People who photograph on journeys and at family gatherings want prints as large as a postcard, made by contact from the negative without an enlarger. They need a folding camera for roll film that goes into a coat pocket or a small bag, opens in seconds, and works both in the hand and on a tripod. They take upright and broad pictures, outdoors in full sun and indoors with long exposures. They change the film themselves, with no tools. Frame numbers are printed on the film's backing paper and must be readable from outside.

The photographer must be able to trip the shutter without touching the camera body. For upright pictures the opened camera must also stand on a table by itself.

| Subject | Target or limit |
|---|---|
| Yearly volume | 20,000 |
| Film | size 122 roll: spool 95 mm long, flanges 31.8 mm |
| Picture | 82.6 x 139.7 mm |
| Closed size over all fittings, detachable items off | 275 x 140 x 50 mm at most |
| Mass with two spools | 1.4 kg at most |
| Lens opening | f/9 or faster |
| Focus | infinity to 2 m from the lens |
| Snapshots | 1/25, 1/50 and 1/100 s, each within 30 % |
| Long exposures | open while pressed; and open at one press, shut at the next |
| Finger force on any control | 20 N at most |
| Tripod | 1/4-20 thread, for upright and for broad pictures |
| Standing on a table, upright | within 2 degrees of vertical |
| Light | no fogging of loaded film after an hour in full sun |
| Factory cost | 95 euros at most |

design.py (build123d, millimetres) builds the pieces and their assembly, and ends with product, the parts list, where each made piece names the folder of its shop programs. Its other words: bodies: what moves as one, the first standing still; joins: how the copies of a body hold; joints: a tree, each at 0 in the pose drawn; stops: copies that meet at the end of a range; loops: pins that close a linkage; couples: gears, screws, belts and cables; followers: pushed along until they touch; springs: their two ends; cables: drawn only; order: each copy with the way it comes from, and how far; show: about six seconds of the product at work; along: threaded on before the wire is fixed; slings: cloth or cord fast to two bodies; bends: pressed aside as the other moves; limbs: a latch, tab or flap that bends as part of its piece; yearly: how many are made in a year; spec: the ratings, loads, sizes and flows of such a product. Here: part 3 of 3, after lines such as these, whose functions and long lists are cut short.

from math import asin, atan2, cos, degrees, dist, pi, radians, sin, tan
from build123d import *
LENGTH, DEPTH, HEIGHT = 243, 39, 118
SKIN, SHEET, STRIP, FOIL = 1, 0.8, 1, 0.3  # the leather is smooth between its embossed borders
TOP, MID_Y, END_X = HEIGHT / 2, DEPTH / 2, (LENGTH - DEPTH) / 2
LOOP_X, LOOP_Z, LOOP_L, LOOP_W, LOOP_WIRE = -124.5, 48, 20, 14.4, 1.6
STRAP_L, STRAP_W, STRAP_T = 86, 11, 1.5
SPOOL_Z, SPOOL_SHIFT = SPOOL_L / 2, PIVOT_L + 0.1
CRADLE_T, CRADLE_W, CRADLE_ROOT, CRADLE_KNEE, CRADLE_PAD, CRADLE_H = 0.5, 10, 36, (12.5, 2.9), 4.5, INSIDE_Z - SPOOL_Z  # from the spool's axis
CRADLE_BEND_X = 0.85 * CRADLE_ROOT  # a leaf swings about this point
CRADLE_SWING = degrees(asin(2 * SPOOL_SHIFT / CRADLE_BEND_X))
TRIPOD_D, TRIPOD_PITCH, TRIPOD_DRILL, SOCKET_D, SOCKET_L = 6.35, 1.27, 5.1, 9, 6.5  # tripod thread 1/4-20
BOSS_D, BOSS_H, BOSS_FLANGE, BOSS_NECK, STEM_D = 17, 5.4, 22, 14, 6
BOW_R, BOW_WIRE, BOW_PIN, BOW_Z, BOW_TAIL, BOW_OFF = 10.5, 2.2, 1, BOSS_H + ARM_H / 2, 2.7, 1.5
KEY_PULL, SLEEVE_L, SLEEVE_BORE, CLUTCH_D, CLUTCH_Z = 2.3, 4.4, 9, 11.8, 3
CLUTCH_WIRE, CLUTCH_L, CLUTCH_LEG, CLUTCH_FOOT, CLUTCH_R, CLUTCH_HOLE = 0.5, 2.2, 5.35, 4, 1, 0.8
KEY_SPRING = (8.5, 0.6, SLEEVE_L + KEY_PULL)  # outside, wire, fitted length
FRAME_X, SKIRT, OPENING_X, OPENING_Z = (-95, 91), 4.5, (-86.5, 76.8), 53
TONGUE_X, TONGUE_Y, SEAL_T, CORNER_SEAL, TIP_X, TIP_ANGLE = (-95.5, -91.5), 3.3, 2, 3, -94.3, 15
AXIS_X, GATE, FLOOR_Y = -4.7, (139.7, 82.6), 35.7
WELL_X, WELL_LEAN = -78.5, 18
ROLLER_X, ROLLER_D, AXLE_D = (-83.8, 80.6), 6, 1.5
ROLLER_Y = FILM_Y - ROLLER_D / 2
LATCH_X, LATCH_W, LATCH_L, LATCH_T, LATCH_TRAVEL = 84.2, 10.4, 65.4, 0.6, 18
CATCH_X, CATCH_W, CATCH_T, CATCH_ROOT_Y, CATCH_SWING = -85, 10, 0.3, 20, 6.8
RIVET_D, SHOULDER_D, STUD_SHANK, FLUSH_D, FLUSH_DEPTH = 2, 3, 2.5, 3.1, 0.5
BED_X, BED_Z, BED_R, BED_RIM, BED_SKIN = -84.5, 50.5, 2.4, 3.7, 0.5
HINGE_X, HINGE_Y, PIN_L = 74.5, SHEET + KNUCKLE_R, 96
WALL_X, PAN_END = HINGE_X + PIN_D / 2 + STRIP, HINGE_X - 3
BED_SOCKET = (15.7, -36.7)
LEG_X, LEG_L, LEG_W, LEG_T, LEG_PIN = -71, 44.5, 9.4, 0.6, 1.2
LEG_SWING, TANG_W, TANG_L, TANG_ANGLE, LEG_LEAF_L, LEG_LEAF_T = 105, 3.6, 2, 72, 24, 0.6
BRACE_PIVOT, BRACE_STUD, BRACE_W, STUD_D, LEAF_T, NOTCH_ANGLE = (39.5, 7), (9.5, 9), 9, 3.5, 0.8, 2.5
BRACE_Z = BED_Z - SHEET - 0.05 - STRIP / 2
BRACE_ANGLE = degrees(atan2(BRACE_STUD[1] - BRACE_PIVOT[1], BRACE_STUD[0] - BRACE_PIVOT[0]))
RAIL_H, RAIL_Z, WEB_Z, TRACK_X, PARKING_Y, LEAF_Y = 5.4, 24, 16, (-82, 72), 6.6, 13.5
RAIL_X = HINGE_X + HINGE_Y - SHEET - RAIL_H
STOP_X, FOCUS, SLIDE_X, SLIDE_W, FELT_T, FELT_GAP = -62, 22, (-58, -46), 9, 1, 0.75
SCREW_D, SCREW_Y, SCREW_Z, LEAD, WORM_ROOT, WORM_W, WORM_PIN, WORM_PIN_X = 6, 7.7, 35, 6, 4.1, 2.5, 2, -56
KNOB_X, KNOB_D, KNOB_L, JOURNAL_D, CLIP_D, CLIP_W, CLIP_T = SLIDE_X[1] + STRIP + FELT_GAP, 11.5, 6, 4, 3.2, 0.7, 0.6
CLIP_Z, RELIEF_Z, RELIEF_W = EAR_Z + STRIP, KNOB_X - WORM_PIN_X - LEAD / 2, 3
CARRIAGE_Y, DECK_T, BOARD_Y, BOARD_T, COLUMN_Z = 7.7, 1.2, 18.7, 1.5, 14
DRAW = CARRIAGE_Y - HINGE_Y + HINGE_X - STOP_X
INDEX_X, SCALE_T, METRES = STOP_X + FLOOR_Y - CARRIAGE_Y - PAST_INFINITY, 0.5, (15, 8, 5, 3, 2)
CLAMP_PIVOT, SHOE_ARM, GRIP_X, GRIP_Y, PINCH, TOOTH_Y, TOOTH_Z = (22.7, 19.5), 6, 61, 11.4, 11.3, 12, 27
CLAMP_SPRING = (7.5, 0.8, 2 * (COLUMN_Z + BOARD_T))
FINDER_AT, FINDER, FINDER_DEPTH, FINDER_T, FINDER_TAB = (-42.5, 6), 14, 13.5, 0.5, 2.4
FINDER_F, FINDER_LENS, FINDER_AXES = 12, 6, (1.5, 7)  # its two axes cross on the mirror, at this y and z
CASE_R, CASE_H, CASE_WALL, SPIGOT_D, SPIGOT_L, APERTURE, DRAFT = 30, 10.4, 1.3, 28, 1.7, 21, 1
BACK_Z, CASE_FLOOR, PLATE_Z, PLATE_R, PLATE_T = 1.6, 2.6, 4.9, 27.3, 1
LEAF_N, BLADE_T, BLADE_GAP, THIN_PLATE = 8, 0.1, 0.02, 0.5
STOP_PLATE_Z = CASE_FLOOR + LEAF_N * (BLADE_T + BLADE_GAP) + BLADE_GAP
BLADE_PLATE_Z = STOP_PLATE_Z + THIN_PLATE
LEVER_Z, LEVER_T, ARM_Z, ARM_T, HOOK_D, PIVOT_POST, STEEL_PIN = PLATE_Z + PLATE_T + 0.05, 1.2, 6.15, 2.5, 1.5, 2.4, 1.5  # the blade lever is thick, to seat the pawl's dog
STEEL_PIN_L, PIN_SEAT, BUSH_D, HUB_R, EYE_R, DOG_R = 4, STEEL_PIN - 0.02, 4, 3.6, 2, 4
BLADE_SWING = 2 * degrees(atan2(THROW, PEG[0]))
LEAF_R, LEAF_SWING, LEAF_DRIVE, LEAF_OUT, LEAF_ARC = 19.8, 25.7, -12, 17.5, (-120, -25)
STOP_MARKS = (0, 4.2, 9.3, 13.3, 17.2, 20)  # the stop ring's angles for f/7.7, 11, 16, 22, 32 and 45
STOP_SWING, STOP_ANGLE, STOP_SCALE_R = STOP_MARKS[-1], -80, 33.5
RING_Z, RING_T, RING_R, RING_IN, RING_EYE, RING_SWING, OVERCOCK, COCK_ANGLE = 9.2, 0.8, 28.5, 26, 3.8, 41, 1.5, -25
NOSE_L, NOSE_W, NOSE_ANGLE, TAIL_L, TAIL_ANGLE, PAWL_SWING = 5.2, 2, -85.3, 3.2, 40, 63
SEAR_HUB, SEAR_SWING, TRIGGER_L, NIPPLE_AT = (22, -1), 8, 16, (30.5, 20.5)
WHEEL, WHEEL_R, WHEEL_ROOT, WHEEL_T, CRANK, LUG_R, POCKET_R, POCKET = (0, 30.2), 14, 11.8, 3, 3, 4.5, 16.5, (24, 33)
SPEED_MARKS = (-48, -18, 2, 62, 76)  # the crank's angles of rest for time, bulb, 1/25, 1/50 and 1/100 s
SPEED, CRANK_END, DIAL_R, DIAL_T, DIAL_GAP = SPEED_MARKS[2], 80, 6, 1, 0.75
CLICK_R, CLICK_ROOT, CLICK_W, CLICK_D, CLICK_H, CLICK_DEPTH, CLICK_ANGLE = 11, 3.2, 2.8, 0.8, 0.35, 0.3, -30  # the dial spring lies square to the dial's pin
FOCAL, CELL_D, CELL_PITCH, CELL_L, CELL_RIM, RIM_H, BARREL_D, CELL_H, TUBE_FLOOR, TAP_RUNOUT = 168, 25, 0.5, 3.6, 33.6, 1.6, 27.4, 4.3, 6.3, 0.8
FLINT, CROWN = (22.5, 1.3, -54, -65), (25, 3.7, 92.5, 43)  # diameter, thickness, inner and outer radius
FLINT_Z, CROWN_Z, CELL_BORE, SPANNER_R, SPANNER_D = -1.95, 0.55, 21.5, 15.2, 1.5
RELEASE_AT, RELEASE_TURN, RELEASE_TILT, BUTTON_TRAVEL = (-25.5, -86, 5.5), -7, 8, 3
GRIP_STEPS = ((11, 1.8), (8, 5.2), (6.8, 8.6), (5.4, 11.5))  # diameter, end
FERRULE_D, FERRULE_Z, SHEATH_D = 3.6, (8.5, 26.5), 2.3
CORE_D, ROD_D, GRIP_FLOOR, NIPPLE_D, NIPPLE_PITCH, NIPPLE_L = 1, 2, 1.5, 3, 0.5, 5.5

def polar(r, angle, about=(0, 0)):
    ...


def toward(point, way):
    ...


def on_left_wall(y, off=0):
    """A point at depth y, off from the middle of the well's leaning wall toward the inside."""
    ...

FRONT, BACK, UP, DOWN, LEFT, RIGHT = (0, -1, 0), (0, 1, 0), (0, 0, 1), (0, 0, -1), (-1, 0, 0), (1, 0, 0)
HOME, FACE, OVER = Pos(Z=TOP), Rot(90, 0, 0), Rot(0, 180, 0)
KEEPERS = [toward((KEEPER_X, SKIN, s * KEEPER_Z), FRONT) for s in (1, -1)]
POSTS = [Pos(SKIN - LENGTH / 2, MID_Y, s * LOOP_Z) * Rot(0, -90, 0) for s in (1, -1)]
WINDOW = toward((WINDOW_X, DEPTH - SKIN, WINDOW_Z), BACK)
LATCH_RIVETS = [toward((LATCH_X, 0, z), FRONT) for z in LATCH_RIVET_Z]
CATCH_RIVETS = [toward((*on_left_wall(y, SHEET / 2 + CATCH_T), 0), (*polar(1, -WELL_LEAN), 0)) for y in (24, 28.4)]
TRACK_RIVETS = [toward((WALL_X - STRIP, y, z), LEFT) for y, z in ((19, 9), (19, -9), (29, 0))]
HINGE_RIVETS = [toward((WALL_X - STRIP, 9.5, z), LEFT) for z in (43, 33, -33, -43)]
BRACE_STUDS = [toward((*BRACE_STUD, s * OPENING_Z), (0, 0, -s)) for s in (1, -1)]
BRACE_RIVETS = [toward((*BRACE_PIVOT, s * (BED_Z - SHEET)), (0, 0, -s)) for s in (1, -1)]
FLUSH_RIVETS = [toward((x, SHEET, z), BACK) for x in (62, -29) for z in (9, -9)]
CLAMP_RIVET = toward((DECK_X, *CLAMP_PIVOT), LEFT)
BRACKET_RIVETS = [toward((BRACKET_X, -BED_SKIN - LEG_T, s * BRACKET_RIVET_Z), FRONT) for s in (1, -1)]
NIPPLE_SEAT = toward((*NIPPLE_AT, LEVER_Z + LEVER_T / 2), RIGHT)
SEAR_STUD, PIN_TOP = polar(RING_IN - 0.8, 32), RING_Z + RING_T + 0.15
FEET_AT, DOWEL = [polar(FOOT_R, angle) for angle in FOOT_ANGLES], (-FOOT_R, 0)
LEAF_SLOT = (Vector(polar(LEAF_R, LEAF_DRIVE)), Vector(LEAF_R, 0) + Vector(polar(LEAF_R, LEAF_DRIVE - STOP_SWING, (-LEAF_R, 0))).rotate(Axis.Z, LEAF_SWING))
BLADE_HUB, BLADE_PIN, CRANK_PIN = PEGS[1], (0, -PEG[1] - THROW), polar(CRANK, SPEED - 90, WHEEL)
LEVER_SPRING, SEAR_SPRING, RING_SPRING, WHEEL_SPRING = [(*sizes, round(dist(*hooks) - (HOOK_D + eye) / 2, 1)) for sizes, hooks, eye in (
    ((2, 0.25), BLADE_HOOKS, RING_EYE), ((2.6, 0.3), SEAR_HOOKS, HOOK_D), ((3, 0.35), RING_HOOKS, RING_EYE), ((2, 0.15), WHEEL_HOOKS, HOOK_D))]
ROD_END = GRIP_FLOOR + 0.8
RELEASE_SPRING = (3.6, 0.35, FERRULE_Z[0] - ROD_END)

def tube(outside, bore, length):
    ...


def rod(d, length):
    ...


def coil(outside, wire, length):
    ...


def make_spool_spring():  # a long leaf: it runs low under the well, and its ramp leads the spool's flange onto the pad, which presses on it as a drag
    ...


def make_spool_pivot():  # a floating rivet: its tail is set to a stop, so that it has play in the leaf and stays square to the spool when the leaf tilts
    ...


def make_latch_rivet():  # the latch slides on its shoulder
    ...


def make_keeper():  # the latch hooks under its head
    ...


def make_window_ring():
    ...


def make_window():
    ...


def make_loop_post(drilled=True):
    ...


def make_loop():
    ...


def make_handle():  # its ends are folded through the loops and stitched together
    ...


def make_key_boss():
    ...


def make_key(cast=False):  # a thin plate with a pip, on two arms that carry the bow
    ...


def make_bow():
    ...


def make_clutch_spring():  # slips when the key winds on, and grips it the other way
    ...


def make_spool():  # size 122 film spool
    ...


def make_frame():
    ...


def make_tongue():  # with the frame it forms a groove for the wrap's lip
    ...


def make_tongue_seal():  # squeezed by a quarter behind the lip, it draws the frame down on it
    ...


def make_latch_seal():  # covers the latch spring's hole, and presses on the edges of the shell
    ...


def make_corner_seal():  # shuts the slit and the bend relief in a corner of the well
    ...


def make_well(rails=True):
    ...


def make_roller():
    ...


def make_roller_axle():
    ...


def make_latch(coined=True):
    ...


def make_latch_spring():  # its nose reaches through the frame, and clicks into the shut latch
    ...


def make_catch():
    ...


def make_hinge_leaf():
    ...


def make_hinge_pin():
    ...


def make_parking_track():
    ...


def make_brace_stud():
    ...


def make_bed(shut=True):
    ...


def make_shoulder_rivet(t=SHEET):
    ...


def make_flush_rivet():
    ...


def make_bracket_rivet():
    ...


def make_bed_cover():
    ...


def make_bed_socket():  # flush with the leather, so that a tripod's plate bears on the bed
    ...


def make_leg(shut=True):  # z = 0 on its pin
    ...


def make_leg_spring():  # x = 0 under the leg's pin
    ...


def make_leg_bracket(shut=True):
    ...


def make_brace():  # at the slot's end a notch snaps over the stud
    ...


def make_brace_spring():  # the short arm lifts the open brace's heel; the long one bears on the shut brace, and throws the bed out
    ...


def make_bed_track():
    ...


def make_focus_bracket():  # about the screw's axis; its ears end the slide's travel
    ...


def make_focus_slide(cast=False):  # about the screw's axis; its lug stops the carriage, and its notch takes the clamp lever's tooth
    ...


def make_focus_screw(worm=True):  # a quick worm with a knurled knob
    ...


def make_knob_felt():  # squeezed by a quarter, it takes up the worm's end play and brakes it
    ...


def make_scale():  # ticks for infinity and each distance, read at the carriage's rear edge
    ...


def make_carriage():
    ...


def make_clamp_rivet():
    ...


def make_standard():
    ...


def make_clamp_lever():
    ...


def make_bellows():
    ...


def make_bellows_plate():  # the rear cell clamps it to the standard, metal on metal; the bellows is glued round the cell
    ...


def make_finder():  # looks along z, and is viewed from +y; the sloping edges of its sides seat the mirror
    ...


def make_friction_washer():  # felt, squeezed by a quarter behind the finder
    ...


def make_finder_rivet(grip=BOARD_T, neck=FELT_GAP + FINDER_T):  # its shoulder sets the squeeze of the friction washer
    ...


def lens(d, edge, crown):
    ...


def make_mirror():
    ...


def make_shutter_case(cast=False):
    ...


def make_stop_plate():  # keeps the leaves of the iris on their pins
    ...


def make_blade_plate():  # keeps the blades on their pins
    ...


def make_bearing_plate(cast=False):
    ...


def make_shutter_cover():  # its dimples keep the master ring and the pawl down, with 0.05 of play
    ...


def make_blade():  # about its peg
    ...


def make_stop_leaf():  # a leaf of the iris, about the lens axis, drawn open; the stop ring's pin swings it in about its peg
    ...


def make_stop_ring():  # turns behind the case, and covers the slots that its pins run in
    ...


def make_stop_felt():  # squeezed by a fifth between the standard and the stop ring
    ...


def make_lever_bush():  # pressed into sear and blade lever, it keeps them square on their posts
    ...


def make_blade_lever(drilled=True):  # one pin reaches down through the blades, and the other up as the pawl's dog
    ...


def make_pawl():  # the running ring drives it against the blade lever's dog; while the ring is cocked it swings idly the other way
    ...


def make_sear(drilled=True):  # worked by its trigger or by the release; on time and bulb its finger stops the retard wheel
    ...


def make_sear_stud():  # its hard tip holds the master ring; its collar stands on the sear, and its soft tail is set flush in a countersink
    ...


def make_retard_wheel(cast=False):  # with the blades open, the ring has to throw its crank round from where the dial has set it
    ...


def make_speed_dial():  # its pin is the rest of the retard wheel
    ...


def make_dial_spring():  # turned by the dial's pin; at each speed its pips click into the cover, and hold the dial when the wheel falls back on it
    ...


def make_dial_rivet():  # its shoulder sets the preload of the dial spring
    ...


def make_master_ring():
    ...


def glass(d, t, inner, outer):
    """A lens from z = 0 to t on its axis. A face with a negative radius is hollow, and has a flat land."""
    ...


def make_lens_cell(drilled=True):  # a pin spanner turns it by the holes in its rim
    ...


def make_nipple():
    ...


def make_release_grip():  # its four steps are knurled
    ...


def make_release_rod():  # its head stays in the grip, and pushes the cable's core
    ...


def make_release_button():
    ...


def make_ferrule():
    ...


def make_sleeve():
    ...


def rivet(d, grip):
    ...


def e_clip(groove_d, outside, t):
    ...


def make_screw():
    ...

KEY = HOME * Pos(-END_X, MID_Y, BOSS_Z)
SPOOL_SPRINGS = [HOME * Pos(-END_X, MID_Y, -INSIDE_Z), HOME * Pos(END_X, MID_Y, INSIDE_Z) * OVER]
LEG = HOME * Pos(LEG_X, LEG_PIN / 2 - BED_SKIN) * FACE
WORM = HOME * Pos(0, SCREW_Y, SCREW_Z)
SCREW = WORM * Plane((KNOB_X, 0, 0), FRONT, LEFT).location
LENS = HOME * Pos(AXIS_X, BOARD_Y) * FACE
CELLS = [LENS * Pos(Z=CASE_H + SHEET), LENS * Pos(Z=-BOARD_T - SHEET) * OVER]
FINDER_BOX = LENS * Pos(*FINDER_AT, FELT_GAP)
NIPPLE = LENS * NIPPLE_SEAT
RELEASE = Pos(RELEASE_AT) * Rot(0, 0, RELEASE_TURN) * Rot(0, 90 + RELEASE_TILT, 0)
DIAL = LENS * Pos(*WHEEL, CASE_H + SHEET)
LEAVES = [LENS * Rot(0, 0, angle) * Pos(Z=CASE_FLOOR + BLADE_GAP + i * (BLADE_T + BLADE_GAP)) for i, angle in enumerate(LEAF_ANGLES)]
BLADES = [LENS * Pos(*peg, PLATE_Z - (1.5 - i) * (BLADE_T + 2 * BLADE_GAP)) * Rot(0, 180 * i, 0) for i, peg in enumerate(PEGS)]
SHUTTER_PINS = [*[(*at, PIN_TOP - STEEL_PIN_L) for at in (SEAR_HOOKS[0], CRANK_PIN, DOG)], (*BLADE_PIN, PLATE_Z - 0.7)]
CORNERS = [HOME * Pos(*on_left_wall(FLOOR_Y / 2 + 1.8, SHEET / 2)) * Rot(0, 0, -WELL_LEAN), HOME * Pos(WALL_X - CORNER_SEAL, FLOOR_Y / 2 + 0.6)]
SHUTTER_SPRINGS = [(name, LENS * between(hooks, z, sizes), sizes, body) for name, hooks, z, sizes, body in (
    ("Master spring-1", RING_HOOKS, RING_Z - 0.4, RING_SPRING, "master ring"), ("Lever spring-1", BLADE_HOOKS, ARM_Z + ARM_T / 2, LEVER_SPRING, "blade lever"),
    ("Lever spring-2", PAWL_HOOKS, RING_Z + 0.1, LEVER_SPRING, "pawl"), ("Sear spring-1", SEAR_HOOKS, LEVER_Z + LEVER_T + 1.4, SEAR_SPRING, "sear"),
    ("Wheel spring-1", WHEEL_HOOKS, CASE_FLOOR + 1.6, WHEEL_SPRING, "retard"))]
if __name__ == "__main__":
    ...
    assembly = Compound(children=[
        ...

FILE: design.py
        *[at * make_spool_spring() for at in SPOOL_SPRINGS],  # Spool spring
        *[at * Pos(Z=CRADLE_H) * make_spool_pivot() for at in SPOOL_SPRINGS],  # Spool pivot
        *[HOME * Pos(x, MID_Y) * make_spool() for x in (-END_X, END_X)],  # Spool
        *[HOME * at * make_keeper() for at in KEEPERS],  # Keeper
        HOME * WINDOW * make_window_ring(),  # Window ring-1

        HOME * WINDOW * Pos(Z=0.7) * make_window(),  # Window-1
        *[HOME * at * make_loop_post() for at in POSTS],  # Loop post
        *[HOME * Plane((LOOP_X, MID_Y, s * LOOP_Z), (0, s, 0), RIGHT).location * make_loop() for s in (1, -1)],  # Loop
        HOME * Plane((-LENGTH / 2 - 3.5 * STRAP_T - 0.05, MID_Y, 0), DOWN, BACK).location * make_handle(),  # Handle-1
        KEY * make_key_boss(),  # Key boss-1
        KEY * make_key(),  # Key-1
        KEY * Pos(Z=BOW_Z) * make_bow(),  # Bow-1
        KEY * toward((0, BOW_R + BOW_WIRE / 2, BOW_Z), BACK) * rivet(BOW_PIN, 2 * BOW_R + BOW_WIRE),  # Bow rivet-1
        KEY * Pos(Z=CLUTCH_Z) * Rot(0, 0, degrees(asin((STEM_D + CLUTCH_WIRE) / 2 / CLUTCH_LEG)) - 90) * make_clutch_spring(),  # Clutch spring-1
        KEY * Pos(Z=-KEY_SPRING[2]) * coil(*KEY_SPRING),  # Key spring-1

        KEY * Pos(Z=-KEY_SPRING[2] - 1.6) * tube(12, 6.4, 1.6),  # Key washer-1
        KEY * Pos(Z=-KEY_SPRING[2] - 2.3) * e_clip(5, 11, 0.7),  # Key clip-1
        HOME * make_frame(),  # Frame-1
        HOME * make_well(),  # Well-1
        HOME * make_tongue(),  # Tongue-1
        HOME * Pos(TONGUE_X[0], TONGUE_Y) * FACE * make_tongue_seal(),  # Tongue seal-1
        HOME * Pos(WALL_X + 1.5, SHEET + SEAL_T) * FACE * make_latch_seal(),  # Latch seal-1
        *[at * Pos(Z=z) * make_corner_seal() for at in CORNERS for z in (OPENING_Z - CORNER_SEAL, -OPENING_Z)],  # Corner seal
        *[HOME * Pos(x, ROLLER_Y, 0.3 - OPENING_Z) * make_roller() for x in ROLLER_X],  # Roller
        *[HOME * Pos(x, ROLLER_Y, -OPENING_Z - SHEET) * make_roller_axle() for x in ROLLER_X],  # Roller axle
        HOME * Pos(X=LATCH_X) * FACE * make_latch(),  # Latch-1
        *[HOME * at * make_latch_rivet() for at in LATCH_RIVETS],  # Latch rivet
        HOME * Pos(X=LATCH_X) * FACE * make_latch_spring(),  # Latch spring-1
        HOME * make_catch(),  # Catch-1
        *[HOME * at * rivet(RIVET_D, SHEET + CATCH_T) for at in CATCH_RIVETS],  # Catch rivet
        HOME * make_hinge_leaf(),  # Hinge leaf-1
        HOME * Pos(HINGE_X, HINGE_Y, -PIN_L / 2) * make_hinge_pin(),  # Hinge pin-1

        *[HOME * at * rivet(RIVET_D, SHEET + STRIP) for at in HINGE_RIVETS],  # Hinge rivet
        HOME * Pos(X=WALL_X) * Rot(0, 0, 90) * make_parking_track(),  # Parking track-1
        *[HOME * at * rivet(RIVET_D, SHEET + STRIP) for at in TRACK_RIVETS],  # Track rivet
        *[HOME * at * make_brace_stud() for at in BRACE_STUDS],  # Brace stud
        HOME * make_bed(),  # Bed-1
        HOME * FACE * make_bed_cover(),  # Bed cover-1
        HOME * toward((BED_SOCKET[0], 0, BED_SOCKET[1]), BACK) * make_bed_socket(),  # Bed socket-1
        LEG * make_leg(),  # Leg-1
        LEG * make_leg_bracket(),  # Leg bracket-1
        LEG * FACE * Pos(Z=-7) * rod(LEG_PIN, 14),  # Leg pin-1
        HOME * Pos(LEG_X, SHEET) * make_leg_spring(),  # Leg spring-1
        *[HOME * at * make_bracket_rivet() for at in BRACKET_RIVETS],  # Bracket rivet
        *[HOME * Pos(*BRACE_PIVOT, s * BRACE_Z) * Rot(0, 0, BRACE_ANGLE) * make_brace() for s in (1, -1)],  # Brace
        *[HOME * Pos(BRACE_PIVOT[0], SHEET, s * (BRACE_Z - 3.8)) * make_brace_spring() for s in (1, -1)],  # Brace spring
        *[HOME * at * make_shoulder_rivet() for at in BRACE_RIVETS],  # Shoulder rivet
        HOME * Pos(Y=SHEET) * make_bed_track(),  # Bed track-1
        *[HOME * at * Pos(Z=STRIP) * make_flush_rivet() for at in FLUSH_RIVETS],  # Flush rivet
        WORM * make_focus_bracket(),  # Focus bracket-1
        WORM * make_focus_slide(),  # Focus slide-1
        WORM * toward((WORM_PIN_X, WORM_ROOT / 2 + 0.1, 0), BACK) * rod(WORM_PIN, 4),  # Worm pin-1
        SCREW * make_focus_screw(),  # Focus screw-1
        SCREW * Pos(Z=(FELT_GAP - FELT_T) / 2) * make_knob_felt(),  # Knob felt-1
        SCREW * Pos(Z=CLIP_Z) * e_clip(CLIP_D, 7, CLIP_T),  # Screw clip-1
        HOME * Pos(INDEX_X, SHEET, -RAIL_Z - 5) * Rot(-90, 0, 0) * make_scale(),  # Scale-1
        HOME * make_carriage(),  # Carriage-1
        HOME * make_standard(),  # Standard-1
        HOME * make_clamp_lever(),  # Clamp lever-1
        HOME * CLAMP_RIVET * make_clamp_rivet(),  # Clamp rivet-1
        HOME * Pos(GRIP_X, GRIP_Y, -CLAMP_SPRING[2] / 2) * coil(*CLAMP_SPRING),  # Clamp spring-1
        HOME * Pos(AXIS_X, FLOOR_Y) * FACE * make_bellows(),  # Bellows-1
        CELLS[1] * Pos(Z=-SHEET) * make_bellows_plate(),  # Bellows plate-1
        FINDER_BOX * make_finder(),  # Finder-1
        FINDER_BOX * Pos(Z=-(FELT_GAP + FELT_T) / 2) * make_friction_washer(),  # Friction washer-1
        FINDER_BOX * Pos(Z=-FELT_GAP) * make_finder_rivet(),  # Finder rivet-1
        FINDER_BOX * Pos(0, *FINDER_AXES) * Rot(-45, 0, 0) * Pos(Y=0.8) * make_mirror(),  # Mirror-1
        FINDER_BOX * Pos(0, FINDER_AXES[0], FINDER_DEPTH - 0.8) * lens(FINDER_LENS, 0.8, 0.8),  # Finder lens-1
        FINDER_BOX * toward((0, FINDER / 2, FINDER_AXES[1]), BACK) * lens(12.5, 0.8, 1.5),  # Viewing lens-1
        LENS * make_shutter_case(),  # Shutter case-1
        LENS * make_stop_ring(),  # Stop ring-1
        LENS * Pos(Z=(BACK_Z - SHEET - FELT_T) / 2) * make_stop_felt(),  # Stop felt-1
        *[at * make_stop_leaf() for at in LEAVES],  # Stop leaf
        LENS * Pos(Z=STOP_PLATE_Z) * make_stop_plate(),  # Stop plate-1
        LENS * Pos(Z=BLADE_PLATE_Z) * make_blade_plate(),  # Blade plate-1
        *[at * make_blade() for at in BLADES],  # Blade
        LENS * make_bearing_plate(),  # Bearing plate-1
        *[LENS * Pos(*at, PLATE_Z + PLATE_T - 0.01) * make_screw() for at in FEET_AT],  # Screw
        LENS * make_blade_lever(),  # Blade lever-1
        LENS * Pos(Z=RING_Z) * make_pawl(),  # Pawl-1
        LENS * make_sear(),  # Sear-1
        LENS * Pos(*SEAR_STUD, LEVER_Z + LEVER_T) * make_sear_stud(),  # Sear stud-1
        LENS * make_retard_wheel(),  # Retard wheel-1
        *[LENS * Pos(at) * rod(STEEL_PIN, STEEL_PIN_L) for at in SHUTTER_PINS],  # Shutter pin
        *[LENS * Pos(*at, LEVER_Z) * make_lever_bush() for at in (SEAR_HUB, BLADE_HUB)],  # Lever bush
        LENS * Pos(Z=RING_Z) * make_master_ring(),  # Master ring-1
        SHUTTER_SPRINGS[0][1] * coil(*RING_SPRING),  # Master spring-1
        *[at * coil(*LEVER_SPRING) for _, at, _, _ in SHUTTER_SPRINGS[1:3]],  # Lever spring
        SHUTTER_SPRINGS[3][1] * coil(*SEAR_SPRING),  # Sear spring-1
        SHUTTER_SPRINGS[4][1] * coil(*WHEEL_SPRING),  # Wheel spring-1
        LENS * Pos(Z=CASE_H) * make_shutter_cover(),  # Shutter cover-1
        DIAL * Rot(0, 0, SPEED + CLICK_ANGLE) * make_dial_spring(),  # Dial spring-1
        LENS * make_speed_dial(),  # Speed dial-1
        DIAL * make_dial_rivet(),  # Dial rivet-1
        *[at * make_lens_cell() for at in CELLS],  # Lens cell
        *[at * Pos(Z=FLINT_Z) * glass(*FLINT) for at in CELLS],  # Flint lens
        *[at * Pos(Z=CROWN_Z) * glass(*CROWN) for at in CELLS],  # Crown lens
        NIPPLE * make_nipple(),  # Nipple-1
        RELEASE * make_release_grip(),  # Release grip-1
        RELEASE * make_release_rod(),  # Release rod-1
        RELEASE * Pos(Z=-BUTTON_TRAVEL) * make_release_button(),  # Release button-1
        RELEASE * Pos(Z=ROD_END) * coil(*RELEASE_SPRING),  # Release spring-1
        RELEASE * Pos(Z=FERRULE_Z[0]) * make_ferrule(),  # Ferrule-1
        RELEASE * Pos(Z=GRIP_STEPS[-1][1]) * make_sleeve(),  # Sleeve-1
    ])


def made(material, finish, *names, **words):
    return {name: {"folder": name.lower().replace(" ", "_"), "material": material, "finish": finish, **words} for name in names}


def copies(name, count=2):
    return [f"{name}-{i + 1}" for i in range(count)]


def spot(place, *point):
    return [round(c, 3) for c in (place * Pos(*point)).position]


def axis_of(place):
    return list(Plane(place).z_dir)


def hinge(name, on, at, axis, **words):
    return {"name": name, "type": "hinge", "on": on, "moves": name, "at": at, "axis": axis, **words}


def slide(name, on, at, axis, travel, **words):
    return {"name": name, "type": "slide", "on": on, "moves": name, "at": at, "axis": axis, "range": [0, travel], **words}


def put(names, way=None, travel=40, **words):
    return {"put": names if isinstance(names, list) else [names], **({"from": way, "travel": travel} if way else {}), **words}


def join(kind, base, *others):
    return [[other, base, kind] for other in others]


def spring(copy, place, length, first, second):
    return {"copy": copy, "from": [first, spot(place, 0, 0, 0)], "to": [second, spot(place, 0, 0, length)]}


def thread(male, d, pitch, z0, z1):
    return {"male": male, "d": d, "pitch": pitch, "from": [0, 0, z0], "to": [0, 0, z1]}


STEEL, SPRING, BRASS, STRIP_BRASS, WIRE = "steel DC01", "stainless spring steel 301", "brass C360", "brass C260", "cold-heading steel C10C"
STAINLESS, ALUMINIUM = "stainless steel 304", "aluminium 5052-H32"
STRONG = "structural steel S355"
ENAMEL, NICKEL, BLACK = "black paint", "nickel", "blackened steel"
LEATHER = "#181818 plastic"
SHUTTER = ["Shutter case-1", "Stop felt-1", "Stop plate-1", "Blade plate-1", "Bearing plate-1", "Shutter cover-1", "Dial rivet-1", "Nipple-1", *[name for name, *_ in SHUTTER_SPRINGS],
           *copies("Screw", 4), *copies("Lens cell"), *copies("Flint lens"), *copies("Crown lens")]
LEVER_PARTS = {"Sear-1": ["Lever bush-1", "Shutter pin-1"], "Blade lever-1": ["Lever bush-2", "Shutter pin-3", "Shutter pin-4"], "Retard wheel-1": ["Shutter pin-2"]}
OUT, OPEN, FOCUS_TURN = axis_of(RELEASE), {"bed": 90}, FOCUS / LEAD * 360
SOCKET_AT = (BED_SOCKET[0], 0, TOP + BED_SOCKET[1])
SLEEVED = [["carriage", spot(NIPPLE, 0, 0, 5), axis_of(NIPPLE)], ["carriage", spot(LENS, 50, 0, 6), DOWN], ["bed", [SOCKET_AT[0] + 14, 14, SOCKET_AT[2] + 1], LEFT],
           ["bed", [SOCKET_AT[0], 7, SOCKET_AT[2]], FRONT], ["bed", SOCKET_AT, FRONT],
           ["bed", [28, -17, 20], [0.5, -0.8, -0.3]], ["bed", [34, -32, 12], [0.1, -0.85, -0.5]]]
BARE = [SLEEVED[-1], ["bed", [24, -75, 1.2], [-0.45, -0.9, 0]], ["bed", spot(RELEASE, 0, 0, FERRULE_Z[1]), [-c for c in OUT]]]

product = {
    "name": "Folding roll-film camera",
    "yearly": 20000,
    "pieces": {
        **made(STEEL, ENAMEL, "Wrap", "Key side", "Socket side", "Frame", "Tongue", "Hinge leaf", "Focus bracket"),
        **made(STRONG, ENAMEL, "Well"),
        **made(STRONG, NICKEL, "Bed track", "Standard", "Blade lever"),
        **made(STEEL, ENAMEL, "Bed", set=True),
        **made(STEEL, NICKEL, "Parking track", "Brace", "Carriage", "Clamp lever", "Sear"),
        **made(STEEL, BLACK, "Bellows plate", "Shutter cover", "Finder"),
        **made("leather", LEATHER, "Wrap cover", "Key side cover", "Socket side cover", "Bed cover", "Handle", "Bellows"),
        **made(STRIP_BRASS, NICKEL, "Leg", "Leg bracket", set=True),
        **made(STRIP_BRASS, NICKEL, "Latch", "Bow", "Release rod"),
        **made(STRIP_BRASS, "brass", "Scale", "Ferrule"),
        **made(WIRE, NICKEL, "Keeper", "Spool pivot", "Loop post", "Brace stud", "Shoulder rivet", "Flush rivet", "Bracket rivet", "Clamp rivet", "Latch rivet", "Finder rivet",
               "Dial rivet", "Sear stud", set=True),
        **made(STAINLESS, "stainless steel", "Roller axle", "Hinge pin"),
        **made(BRASS, NICKEL, "Key boss", "Window ring", "Release grip", "Release button", "Focus screw"),
        **made(BRASS, "brass", "Lever bush"),
        **made(BRASS, NICKEL, "Side socket", threads=[thread(False, TRIPOD_D, TRIPOD_PITCH, -0.9, SOCKET_L - 0.9)]),
        **made(BRASS, BLACK, "Bed socket", threads=[thread(False, TRIPOD_D, TRIPOD_PITCH, -BED_SKIN, SOCKET_L - BED_SKIN)]),
        **made(BRASS, BLACK, "Lens cell", threads=[thread(True, CELL_D, CELL_PITCH, -CELL_L, -0.9)]),

        **made(BRASS, NICKEL, "Nipple", threads=[thread(True, NIPPLE_D, NIPPLE_PITCH, -NIPPLE_L, -1.3)]),
        **made("zinc", NICKEL, "Key", "Focus slide", "Speed dial", "Retard wheel"),
        **made("zinc", ENAMEL, "Stop ring"),
        **made("zinc", ENAMEL, "Bearing plate", threads=[thread(False, CELL_D, CELL_PITCH, TUBE_FLOOR + TAP_RUNOUT, CASE_H)]),
        **made("zinc", ENAMEL, "Shutter case", threads=[thread(False, CELL_D, CELL_PITCH, -SPIGOT_L, CASE_FLOOR),
                                                       {"male": False, "d": NIPPLE_D, "pitch": NIPPLE_PITCH, "from": spot(NIPPLE_SEAT, 0, 0, 0), "to": spot(NIPPLE_SEAT, 0, 0, POCKET[0] - NIPPLE_AT[0])}]),
        **made(SPRING, "stainless steel", "Catch", "Spool spring", "Brace spring", "Leg spring", "Clutch spring", "Dial spring", flexible=True),
        **made(SPRING, BLACK, "Latch spring", flexible=True),
        **made(SPRING, "stainless steel", "Master ring", "Pawl", "Loop"),
        **made(ALUMINIUM, "black anodised aluminium", "Stop plate", "Blade plate", "Roller"),
        **made("spring steel", BLACK, "Blade", "Stop leaf", "Key spring", "Clamp spring", "Master spring", "Lever spring", "Sear spring", "Wheel spring", "Release spring"),
        **made("acetate", "#a01810 plastic", "Window"),
        **made("felt", "black fabric", "Friction washer", "Knob felt", "Stop felt", "Tongue seal", "Latch seal", "Corner seal"),
        **made("rubber", "black rubber", "Sleeve"),
        "Spool": {"bought": "film spool size 122", "material": "steel", "finish": BLACK, "grams": 25},
        "Crown lens": {"bought": "biconvex lens 25 dia x 3.7, R 43 and 92.5, SK4 glass", "material": "glass", "finish": "clear"},
        "Flint lens": {"bought": "biconcave lens 22.5 dia x 1.3, R 65 and 54, LLF1 glass", "material": "glass", "finish": "clear"},
        "Finder lens": {"bought": "plano-convex lens 6 dia, f 12", "material": "glass", "finish": "clear"},
        "Viewing lens": {"bought": "plano-convex lens 12.5 dia, f 18, dense flint", "material": "glass", "finish": "clear"},
        "Mirror": {"bought": "glass mirror 14 x 11 x 1", "material": "glass", "finish": "chrome"},
        "Bow rivet": {"bought": f"RIVET {BOW_PIN}x{2 * BOW_R + BOW_WIRE:g}", "finish": NICKEL},
        "Catch rivet": {"bought": "RIVET 2x1.1"},
        "Hinge rivet": {"bought": "RIVET 2x1.8"},
        "Track rivet": {"bought": "RIVET 2x1.8"},
        "Leg pin": {"bought": "ISO2338 1.2x14"},
        "Worm pin": {"bought": "ISO2338 2x4"},
        "Shutter pin": {"bought": "ISO2338 1.5x4"},
        "Screw": {"bought": "ISO10642 M2x5"},
        "Key washer": {"bought": "ISO7089 M6"},
        "Key clip": {"bought": "DIN6799 5"},
        "Screw clip": {"bought": "DIN6799 3.2"},
    },

    "bodies": {
        "front": ["Frame-1"],
        "shell": ["Wrap-1", "Key side-1", "Socket side-1", "Wrap cover-1", "Key side cover-1", "Socket side cover-1", "Side socket-1", "Window ring-1", "Window-1", "Handle-1",
                  "Key boss-1", "Clutch spring-1", "Key spring-1", *copies("Spool spring"), *copies("Spool pivot"), *copies("Keeper"), *copies("Loop post")],
        "loop 1": ["Loop-1"], "loop 2": ["Loop-2"],
        "wind": ["Spool-1"], "full spool": ["Spool-2"],
        "key": ["Key-1", "Bow rivet-1", "Key washer-1", "Key clip-1"], "bow": ["Bow-1"],
        "roller 1": ["Roller-1"], "roller 2": ["Roller-2"], "latch": ["Latch-1"],
        "bed": ["Bed-1", "Bed cover-1", "Bed socket-1", "Leg bracket-1", "Leg pin-1", "Leg spring-1", "Bed track-1", "Focus bracket-1", "Knob felt-1", "Scale-1", *copies("Bracket rivet"),
                *copies("Brace spring"), *copies("Shoulder rivet"), *copies("Flush rivet", 4),
                "Release grip-1", "Release spring-1", "Ferrule-1", "Sleeve-1"],  # the release only hangs on its cable
        "leg": ["Leg-1"], "brace 1": ["Brace-1"], "brace 2": ["Brace-2"],
        "focus": ["Focus slide-1", "Worm pin-1"], "focus screw": ["Focus screw-1", "Screw clip-1"],
        "carriage": ["Carriage-1", "Standard-1", "Clamp rivet-1", "Bellows plate-1", "Friction washer-1", "Finder rivet-1", "Clamp spring-1", *SHUTTER],
        "clamp": ["Clamp lever-1"], "finder": ["Finder-1", "Mirror-1", "Finder lens-1", "Viewing lens-1"],
        "master ring": ["Master ring-1"], "sear": ["Sear-1", "Sear stud-1", *LEVER_PARTS["Sear-1"]], "speed": ["Speed dial-1", "Dial spring-1"], "retard": ["Retard wheel-1", "Shutter pin-2"],
        "blade lever": ["Blade lever-1", *LEVER_PARTS["Blade lever-1"]], "pawl": ["Pawl-1"], "blade 1": ["Blade-1"], "blade 2": ["Blade-2"],
        "stop": ["Stop ring-1"], **{f"leaf {i + 1}": [name] for i, name in enumerate(copies("Stop leaf", LEAF_N))},
        "button": ["Release rod-1", "Release button-1"],
    },
    "joins": [
        *join("weld", "Wrap-1", "Key side-1", "Socket side-1"),  # seam welds
        *join("weld", "Well-1", "Frame-1", *copies("Roller axle")),  # a seam weld and plug welds
        ["Spool spring-1", "Socket side-1", "weld"], ["Spool spring-2", "Key side-1", "weld"],  # spot welds, as are the next
        *join("weld", "Bed-1", "Focus bracket-1", "Leg spring-1", *copies("Brace spring")), ["Standard-1", "Carriage-1", "weld"], ["Tongue-1", "Well-1", "weld"],
        ["Window ring-1", "Wrap-1", "solder"], ["Key boss-1", "Key side-1", "solder"], ["Side socket-1", "Socket side-1", "solder"],
        ["Bed socket-1", "Bed-1", "solder"], ["Release button-1", "Release rod-1", "solder"], ["Ferrule-1", "Release grip-1", "solder"],
        ["Wrap cover-1", "Wrap-1", "glue"], ["Key side cover-1", "Key side-1", "glue"], ["Socket side cover-1", "Socket side-1", "glue"],
        *join("glue", "Bed-1", "Bed cover-1", "Scale-1"), ["Window-1", "Window ring-1", "glue"], ["Sleeve-1", "Ferrule-1", "glue"],
        ["Tongue seal-1", "Tongue-1", "glue"], ["Latch seal-1", "Frame-1", "glue"], *join("glue", "Well-1", *copies("Corner seal", 4)),
        *join("glue", "Bellows-1", "Well-1", "Bellows plate-1"), *join("glue", "Finder-1", "Mirror-1", "Finder lens-1", "Viewing lens-1"),
        *[[f"{name}-{i}", f"Lens cell-{i}", "glue"] for name in ("Flint lens", "Crown lens") for i in (1, 2)],
        ["Worm pin-1", "Focus slide-1", "press"], *[pair for piece, parts in LEVER_PARTS.items() for pair in join("press", piece, *parts)],
        *join("stake", "Wrap-1", *copies("Keeper"), *copies("Loop post")), *join("stake", "Well-1", *copies("Brace stud")),
        *join("stake", "Bed-1", *copies("Shoulder rivet"), *copies("Flush rivet", 4), *copies("Bracket rivet")),
        ["Clamp rivet-1", "Carriage-1", "stake"], ["Finder rivet-1", "Standard-1", "stake"], ["Dial rivet-1", "Shutter cover-1", "stake"], ["Sear stud-1", "Sear-1", "stake"],
        *join("stake", "Latch spring-1", *copies("Latch rivet")),  # through the frame
        ["Hinge pin-1", "Hinge leaf-1", "crimp"], ["Leg pin-1", "Leg bracket-1", "crimp"],
    ],
    "joints": [
        hinge("shell", "front", [TIP_X, SKIN, TOP], UP, range=[0, TIP_ANGLE], after={"latch": LATCH_TRAVEL}, lifts_off=True),  # no pin: the front tips on its tongue and lifts out
        *[hinge(f"loop {i + 1}", "shell", [LOOP_X, MID_Y, TOP + s * LOOP_Z], (0, s, 0), range=[0, 60], holds_by="hand") for i, s in enumerate((1, -1))],
        hinge("wind", "shell", spot(KEY, 0, 0, 0), UP),  # the clutch spring lets it turn forward only
        hinge("full spool", "shell", [END_X, MID_Y, TOP], UP),
        slide("key", "wind", spot(KEY, 0, 0, 0), UP, KEY_PULL),  # it runs in its boss, and its blade drives the spool
        hinge("bow", "key", spot(KEY, 0, 0, BOW_Z), BACK, range=[-20, 200], holds_by=["Bow-1", "Bow rivet-1"]),
        slide("latch", "front", [LATCH_X, 0, TOP], UP, LATCH_TRAVEL, holds_by=["Latch-1", "Latch spring-1"]),
        *[hinge(f"roller {i + 1}", "front", [x, ROLLER_Y, TOP], UP) for i, x in enumerate(ROLLER_X)],
        hinge("bed", "front", [HINGE_X, HINGE_Y, TOP], UP, range=[0, 90], after={"catch": CATCH_SWING}),
        hinge("leg", "bed", spot(LEG, 0, 0, 0), DOWN, range=[0, LEG_SWING], holds_by=["Leg-1", "Leg spring-1"]),
        *[hinge(f"brace {i + 1}", "bed", [*BRACE_PIVOT, TOP + s * BRACE_Z], UP, range=[-125, 0]) for i, s in enumerate((1, -1))],
        hinge("focus screw", "bed", spot(SCREW, 0, 0, 0), RIGHT, range=[0, FOCUS_TURN], holds_by=["Focus screw-1", "Knob felt-1"]),
        slide("focus", "bed", spot(WORM, SLIDE_X[0], 0, 0), LEFT, FOCUS),
        # the carriage runs from the parking track onto the bed's, latches into the focus slide, and is then moved by it
        slide("carriage", "front", [RAIL_X, BOARD_Y, TOP], FRONT, DRAW + FOCUS, after={**OPEN, "clamp": PINCH, "focus screw": FOCUS_TURN}, holds_by=["Clamp lever-1", "Parking track-1"]),
        hinge("clamp", "carriage", spot(HOME * CLAMP_RIVET, 0, 0, 0), RIGHT, range=[0, PINCH]),
        hinge("finder", "carriage", spot(FINDER_BOX, 0, 0, 0), FRONT, range=[0, 90], after={**OPEN, "clamp": PINCH, "carriage": DRAW}, holds_by=["Finder-1", "Friction washer-1"]),
        slide("button", "bed", spot(RELEASE, 0, 0, 0), OUT, BUTTON_TRAVEL),
        hinge("sear", "carriage", spot(LENS, *SEAR_HUB, LEVER_Z), FRONT, range=[0, SEAR_SWING]),
        hinge("master ring", "carriage", spot(LENS, 0, 0, RING_Z), BACK, range=[-OVERCOCK, RING_SWING], after={"button": BUTTON_TRAVEL}, holds_by=["Master ring-1", "Sear stud-1"]),
        hinge("speed", "carriage", spot(DIAL, 0, 0, 0), FRONT, range=[SPEED_MARKS[0] - SPEED, SPEED_MARKS[-1] - SPEED], holds_by=["Dial spring-1", "Shutter cover-1"]),
        hinge("retard", "speed", spot(LENS, *WHEEL, LEVER_Z), FRONT, range=[0, CRANK_END - SPEED]),  # on the case's post, from its rest at the dial's pin
        hinge("blade lever", "carriage", spot(LENS, *BLADE_HUB, LEVER_Z), BACK, range=[0, BLADE_SWING + 2]),
        hinge("pawl", "blade lever", spot(LENS, *BLADE_HUB, RING_Z), FRONT, range=[0, PAWL_SWING]),  # on the same post, from its rest at the dog
        hinge("stop", "carriage", spot(LENS, 0, 0, BACK_Z), BACK, range=[0, STOP_SWING], holds_by=["Stop ring-1", "Stop felt-1"]),
        *[hinge(f"blade {i + 1}", "carriage", spot(at, 0, 0, 0), axis_of(at), range=[0, BLADE_SWING + 2]) for i, at in enumerate(BLADES)],
        *[hinge(f"leaf {i + 1}", "carriage", spot(at, LEAF_R, 0, 0), BACK, range=[0, LEAF_SWING + 1]) for i, at in enumerate(LEAVES)],
    ],
    "limbs": [{"name": "catch", "of": "Catch-1", "box": [[CATCH_X - 6, -3, -CATCH_W], [CATCH_X + 6, CATCH_ROOT_Y - 2, CATCH_W]],
               "at": [*on_left_wall(CATCH_ROOT_Y - 2, 1), 0], "axis": DOWN, "range": [0, CATCH_SWING]},
              *[{"name": f"cradle {i}", "of": f"Spool spring-{i}", "box": [[-CRADLE_W, -CRADLE_W, -1], [CRADLE_BEND_X, CRADLE_W, CRADLE_H + 1]], "at": spot(at, CRADLE_BEND_X, 0, 2 * CRADLE_T),
                 "axis": FRONT, "range": [0, CRADLE_SWING], "with": [f"Spool pivot-{i}"]} for i, at in enumerate(SPOOL_SPRINGS, 1)]],
    "stops": [{"joint": joint, "at": at, "between": [a, b]} for joint, at, a, b in (
        ("latch", 0, "Latch-1", "Latch rivet-1"), ("latch", LATCH_TRAVEL, "Latch-1", "Latch rivet-1"),
        ("bed", 0, "Bed-1", "Brace stud-1"), ("bed", 90, "Brace-1", "Brace stud-1"), ("leg", LEG_SWING, "Leg-1", "Leg bracket-1"),
        ("carriage", 0, "Carriage-1", "Well-1"), ("carriage", DRAW + FOCUS, "Carriage-1", "Focus slide-1"), ("clamp", PINCH, "Clamp lever-1", "Standard-1"),
        *[(joint, at, a, b) for joint, ends, a, b in (
            ("focus", (0, FOCUS), "Focus slide-1", "Focus bracket-1"), ("finder", (0, 90), "Finder-1", "Standard-1"), ("stop", (0, STOP_SWING), "Stop ring-1", "Shutter case-1"),
            ("speed", (SPEED_MARKS[0] - SPEED, SPEED_MARKS[-1] - SPEED), "Speed dial-1", "Shutter cover-1")) for at in ends],
        ("sear", 0, "Sear-1", "Shutter case-1"), ("retard", 0, "Retard wheel-1", "Speed dial-1"), ("retard", CRANK_END - SPEED, "Retard wheel-1", "Shutter case-1"),
        ("pawl", 0, "Pawl-1", "Shutter pin-3"), ("blade lever", 0, "Shutter pin-4", "Bearing plate-1"),
        ("key", 0, "Key-1", "Key boss-1"), ("key", KEY_PULL, "Key washer-1", "Key boss-1"),
        ("master ring", RING_SWING, "Master ring-1", "Shutter case-1"), ("button", BUTTON_TRAVEL, "Release button-1", "Release grip-1"))],
    "loops": [  # at bed 90 each brace turns on by NOTCH_ANGLE, into its notch
        *[{"between": [f"brace {i + 1}", "front"], "type": "slot", "at": [*BRACE_STUD, TOP + s * BRACE_Z], "axis": UP, "along": [*polar(1, BRACE_ANGLE), 0]} for i, s in enumerate((1, -1))],
        *[{"between": [f"leaf {i + 1}", "stop"], "type": "slot", "at": spot(at, *LEAF_SLOT[0]), "axis": FRONT, "along": list(Vector(spot(at, *LEAF_SLOT[1])) - Vector(spot(at, *LEAF_SLOT[0])))}
          for i, at in enumerate(LEAVES)],
    ],
    "couples": [{"follows": "focus", "drive": "focus screw", "ratio": LEAD / 360, "between": ["Worm pin-1", "Focus screw-1"]},
                {"follows": "sear", "drive": "button", "ratio": SEAR_SWING / BUTTON_TRAVEL, "cable": True},
                # the lever's pin drives each blade through a slot, the first at nearly this ratio
                *[{"follows": f"blade {i}", "drive": "blade lever", "ratio": 1, "between": [f"Blade-{i}", "Shutter pin-4"]} for i in (1, 2)]],
    "followers": [{"joint": "blade lever", "between": ["Pawl-1", "Master ring-1"], "toward": -1},  # as the ring runs down; on its way back the pawl gives way
                  {"joint": "retard", "between": ["Shutter pin-2", "Master ring-1"], "toward": -1}],
    "slings": [["Bellows-1", "front", "carriage"], ["Handle-1", "loop 1", "loop 2"]],
    "bends": [["Brace spring-1", "Brace-1"], ["Brace spring-2", "Brace-2"], ["Leg spring-1", "Leg-1"], ["Dial spring-1", "Shutter cover-1"]],
    "springs": [
        spring("Key spring-1", KEY * Pos(Z=-KEY_SPRING[2]), KEY_SPRING[2], "key", "shell"),
        spring("Clamp spring-1", HOME * Pos(GRIP_X, GRIP_Y, -CLAMP_SPRING[2] / 2), CLAMP_SPRING[2], "carriage", "clamp"),
        *[spring(name, at, sizes[2], body, "carriage") for name, at, sizes, body in SHUTTER_SPRINGS],
        spring("Release spring-1", RELEASE * Pos(Z=ROD_END), RELEASE_SPRING[2], "button", "bed"),
    ],
    "cables": [  # the release's steel core, its coiled sheath and the cloth sleeve; they are soldered to rod, ferrule and nipple, and slide in the bed socket
        {"d": CORE_D, "finish": "steel", "through": [["sear", spot(NIPPLE, 0, 0, SEAR_HUB[0] + 1.4 - NIPPLE_AT[0]), axis_of(NIPPLE)], *SLEEVED, *BARE[1:], ["button", spot(RELEASE, 0, 0, ROD_END), BARE[-1][2]]]},
        {"d": SHEATH_D, "finish": "brass", "through": SLEEVED + BARE[1:]},
        {"d": 3.6, "finish": "black fabric", "through": SLEEVED},
    ],
    "order": [
        put("Wrap-1"), put("Key side-1", UP), put("Socket side-1", DOWN), put("Key boss-1", UP), put("Side socket-1", DOWN),
        put("Window ring-1", BACK), put(copies("Loop post"), LEFT),
        *[step for i, x in ((1, 40), (2, -40)) for step in (
            {"group": f"cradle {i}", "steps": [put(f"Spool spring-{i}"), put(f"Spool pivot-{i}", (0, 0, x / 40), 10)]},
            put(f"@cradle {i}", path=[[0, 0, x / 2], [x, 0, 0], [0, -50, 0]]))],
        put("Wrap cover-1", in_place="wound"), put("Key side cover-1", UP), put("Socket side cover-1", DOWN), put(copies("Keeper"), FRONT), put("Window-1", BACK),
        put(copies("Loop"), in_place="opened"), put("Handle-1", in_place="threaded"),
        put("Clutch spring-1", UP), {"group": "key", "steps": [put("Key-1"), put("Bow-1", LEFT), put("Bow rivet-1", BACK)]}, put("@key", UP),
        *[put(name, path=[[0, 0, -20], [40, 0, 0], [0, -50, 0]]) for name in ("Key spring-1", "Key washer-1")], put("Key clip-1", path=[[-6, 0, 0], [0, 0, -20], [46, 0, 0], [0, -50, 0]]),
        # each spool presses its leaf and pivot back, and slides along until both pivots drop in
        *[put(f"Spool-{i}", path=[[0, 0, -way * SPOOL_SHIFT], [way * 40, 0, 0], [0, -50, 0]], aside={f"Spool pivot-{i}": [0, 0, -2 * way * SPOOL_SHIFT]}) for i, way in ((1, 1), (2, -1))],
        *[{"group": f"cell {i}", "steps": [put(f"Lens cell-{i}"), put(f"Flint lens-{i}", way), put(f"Crown lens-{i}", way)]} for i, way in ((1, FRONT), (2, BACK))],
        {"group": "sear", "steps": [put("Sear-1"), put("Sear stud-1", FRONT), put(LEVER_PARTS["Sear-1"], FRONT)]},
        *[{"group": name, "steps": [put(piece), put(LEVER_PARTS[piece], FRONT)]} for name, piece in (("blade lever", "Blade lever-1"), ("wheel", "Retard wheel-1"))],
        {"group": "cover", "steps": [put("Shutter cover-1"), *[put(name, FRONT) for name in ("Dial spring-1", "Speed dial-1", "Dial rivet-1")]]},

        {"group": "shutter", "steps": [
            put("Shutter case-1"), put("Stop ring-1", BACK), put("Stop felt-1", BACK),
            *[put(name, FRONT) for name in (*copies("Stop leaf", LEAF_N), "Stop plate-1", "Blade plate-1", *copies("Blade"), "Bearing plate-1", copies("Screw", 4), "Wheel spring-1", "@wheel", "@sear", "Sear spring-1",
                                            "@blade lever", "Lever spring-1", "Pawl-1", "Lever spring-2", "Master ring-1", "Master spring-1", "@cover", "@cell 1")],
            put("Nipple-1", axis_of(NIPPLE), 10)]},
        {"group": "carriage", "steps": [
            put("Carriage-1"), put("Standard-1", LEFT), put("Clamp lever-1", path=[[-4, 0, 0], [0, 0, 30]]), put("Clamp rivet-1", path=[[-5, 0, 0], [0, 0, 30]]), put("Clamp spring-1", FRONT),
            put("Friction washer-1", FRONT), put("Finder-1", FRONT), put("Finder rivet-1", path=[[0, -5, 0], [0, 0, FINDER_AXES[0]], [0, -20, 0]]),
            put("Mirror-1", path=[[0, 0.7, -0.7], [0, -4.5, -4.5], [20, 0, 0]]), put("Finder lens-1", FRONT),
            put("Viewing lens-1", UP), put("@shutter", FRONT), put("Bellows plate-1", BACK), put("@cell 2", BACK)]},
        {"group": "leg", "steps": [put("Leg bracket-1"), put("Leg-1", FRONT), put("Leg pin-1", UP)]},
        {"group": "bed", "steps": [
            put("Bed-1"), put(["Focus bracket-1", "Leg spring-1", *copies("Brace spring")], BACK), put("Bed socket-1", FRONT), put("Bed track-1", BACK), put(copies("Flush rivet", 4), BACK),
            put("Focus slide-1", BACK), put("Knob felt-1", BACK), put("Focus screw-1", RIGHT, 50), put("Screw clip-1", BACK), put("Worm pin-1", BACK),
            put("Scale-1", BACK),
            put("Bed cover-1", FRONT), put("@leg", FRONT), put(copies("Bracket rivet"), FRONT),
            put("Hinge leaf-1", RIGHT), put("Hinge pin-1", UP, 110)]},
        {"group": "front", "steps": [
            put("Well-1"), put("Tongue-1", LEFT), put("Frame-1", FRONT), put(copies("Roller"), BACK), put(copies("Roller axle"), UP, 120),
            put("Latch-1", FRONT), put("Latch spring-1", BACK, 10), put(copies("Latch rivet"), FRONT), put("Latch seal-1", path=[[0, 3, 0], [30, 0, 0]]), put("Tongue seal-1", LEFT),
            put("Catch-1", path=[[15, 0, 0], [0, -50, 0]]), put(copies("Catch rivet"), (*polar(1, -WELL_LEAN), 0), 10), put("Parking track-1", FRONT, 50), put(copies("Track rivet", 3), RIGHT, 10),
            *[put(f"Corner seal-{i + 1}", path=[[x, 0, 0], [0, -50, 0]]) for i, x in enumerate((10, 10, -5, -5))],
            *[step for i, z in ((1, -8), (2, 8)) for step in (
                {"group": f"brace {i}", "steps": [put(f"Brace-{i}"), put(f"Brace stud-{i}", (0, 0, z / 8), 10)]}, put(f"@brace {i}", path=[[0, 0, z], [0, -40, 0]]))],
            put("@carriage", FRONT, 50), put("@bed", FRONT, 50), put(copies("Hinge rivet", 4), RIGHT, 10),
            *[put(f"Shoulder rivet-{i}", path=[[0, 0, z], [0, 40, 0]]) for i, z in ((1, -12), (2, 12))], put("Bellows-1", BACK)]},
        put("@front", turn={"at": [TIP_X, SKIN, TOP], "axis": DOWN, "angle": TIP_ANGLE}, path=[[6, -1.6, 0], [0, -60, 0]], aside={"Latch-1": [0, 0, LATCH_TRAVEL]}),
        {"group": "release", "steps": [put("Release grip-1"), put("Release rod-1", OUT), put("Release button-1", [-c for c in OUT]),
                                       *[put(name, OUT) for name in ("Release spring-1", "Ferrule-1", "Sleeve-1")]]},
        put("@release", UP),
    ],

    "show": [
        {"move": {"catch": CATCH_SWING}, "seconds": 0.3}, {"move": {"bed": 90}, "seconds": 1.2}, {"move": {"catch": 0, "clamp": PINCH}, "seconds": 0.3},
        {"move": {"carriage": DRAW}, "seconds": 1.2}, {"move": {"clamp": 0}, "seconds": 0.2},
        {"move": {"focus screw": FOCUS_TURN / 2, "carriage": DRAW + FOCUS / 2}, "seconds": 0.6}, {"move": {"stop": STOP_MARKS[2]}, "seconds": 0.3},
        {"move": {"button": BUTTON_TRAVEL}, "seconds": 0.2}, {"move": {"master ring": RING_SWING}, "seconds": 0.8, "steady": True}, {"move": {"button": 0}, "seconds": 0.2},
        {"move": {"bow": 90}, "seconds": 0.3}, {"move": {"wind": 360, "full spool": 360}, "seconds": 0.8},
    ],
    "spec": {"size": [245, None, None], "grams": 1100, "work": [{"drive": "focus screw", "by": "finger", "out": "focus", "travel": FOCUS, "newtons": 5}],
             "mates": [["Bed socket-1", "1/4-20"], ["Side socket-1", "1/4-20"]]},
}
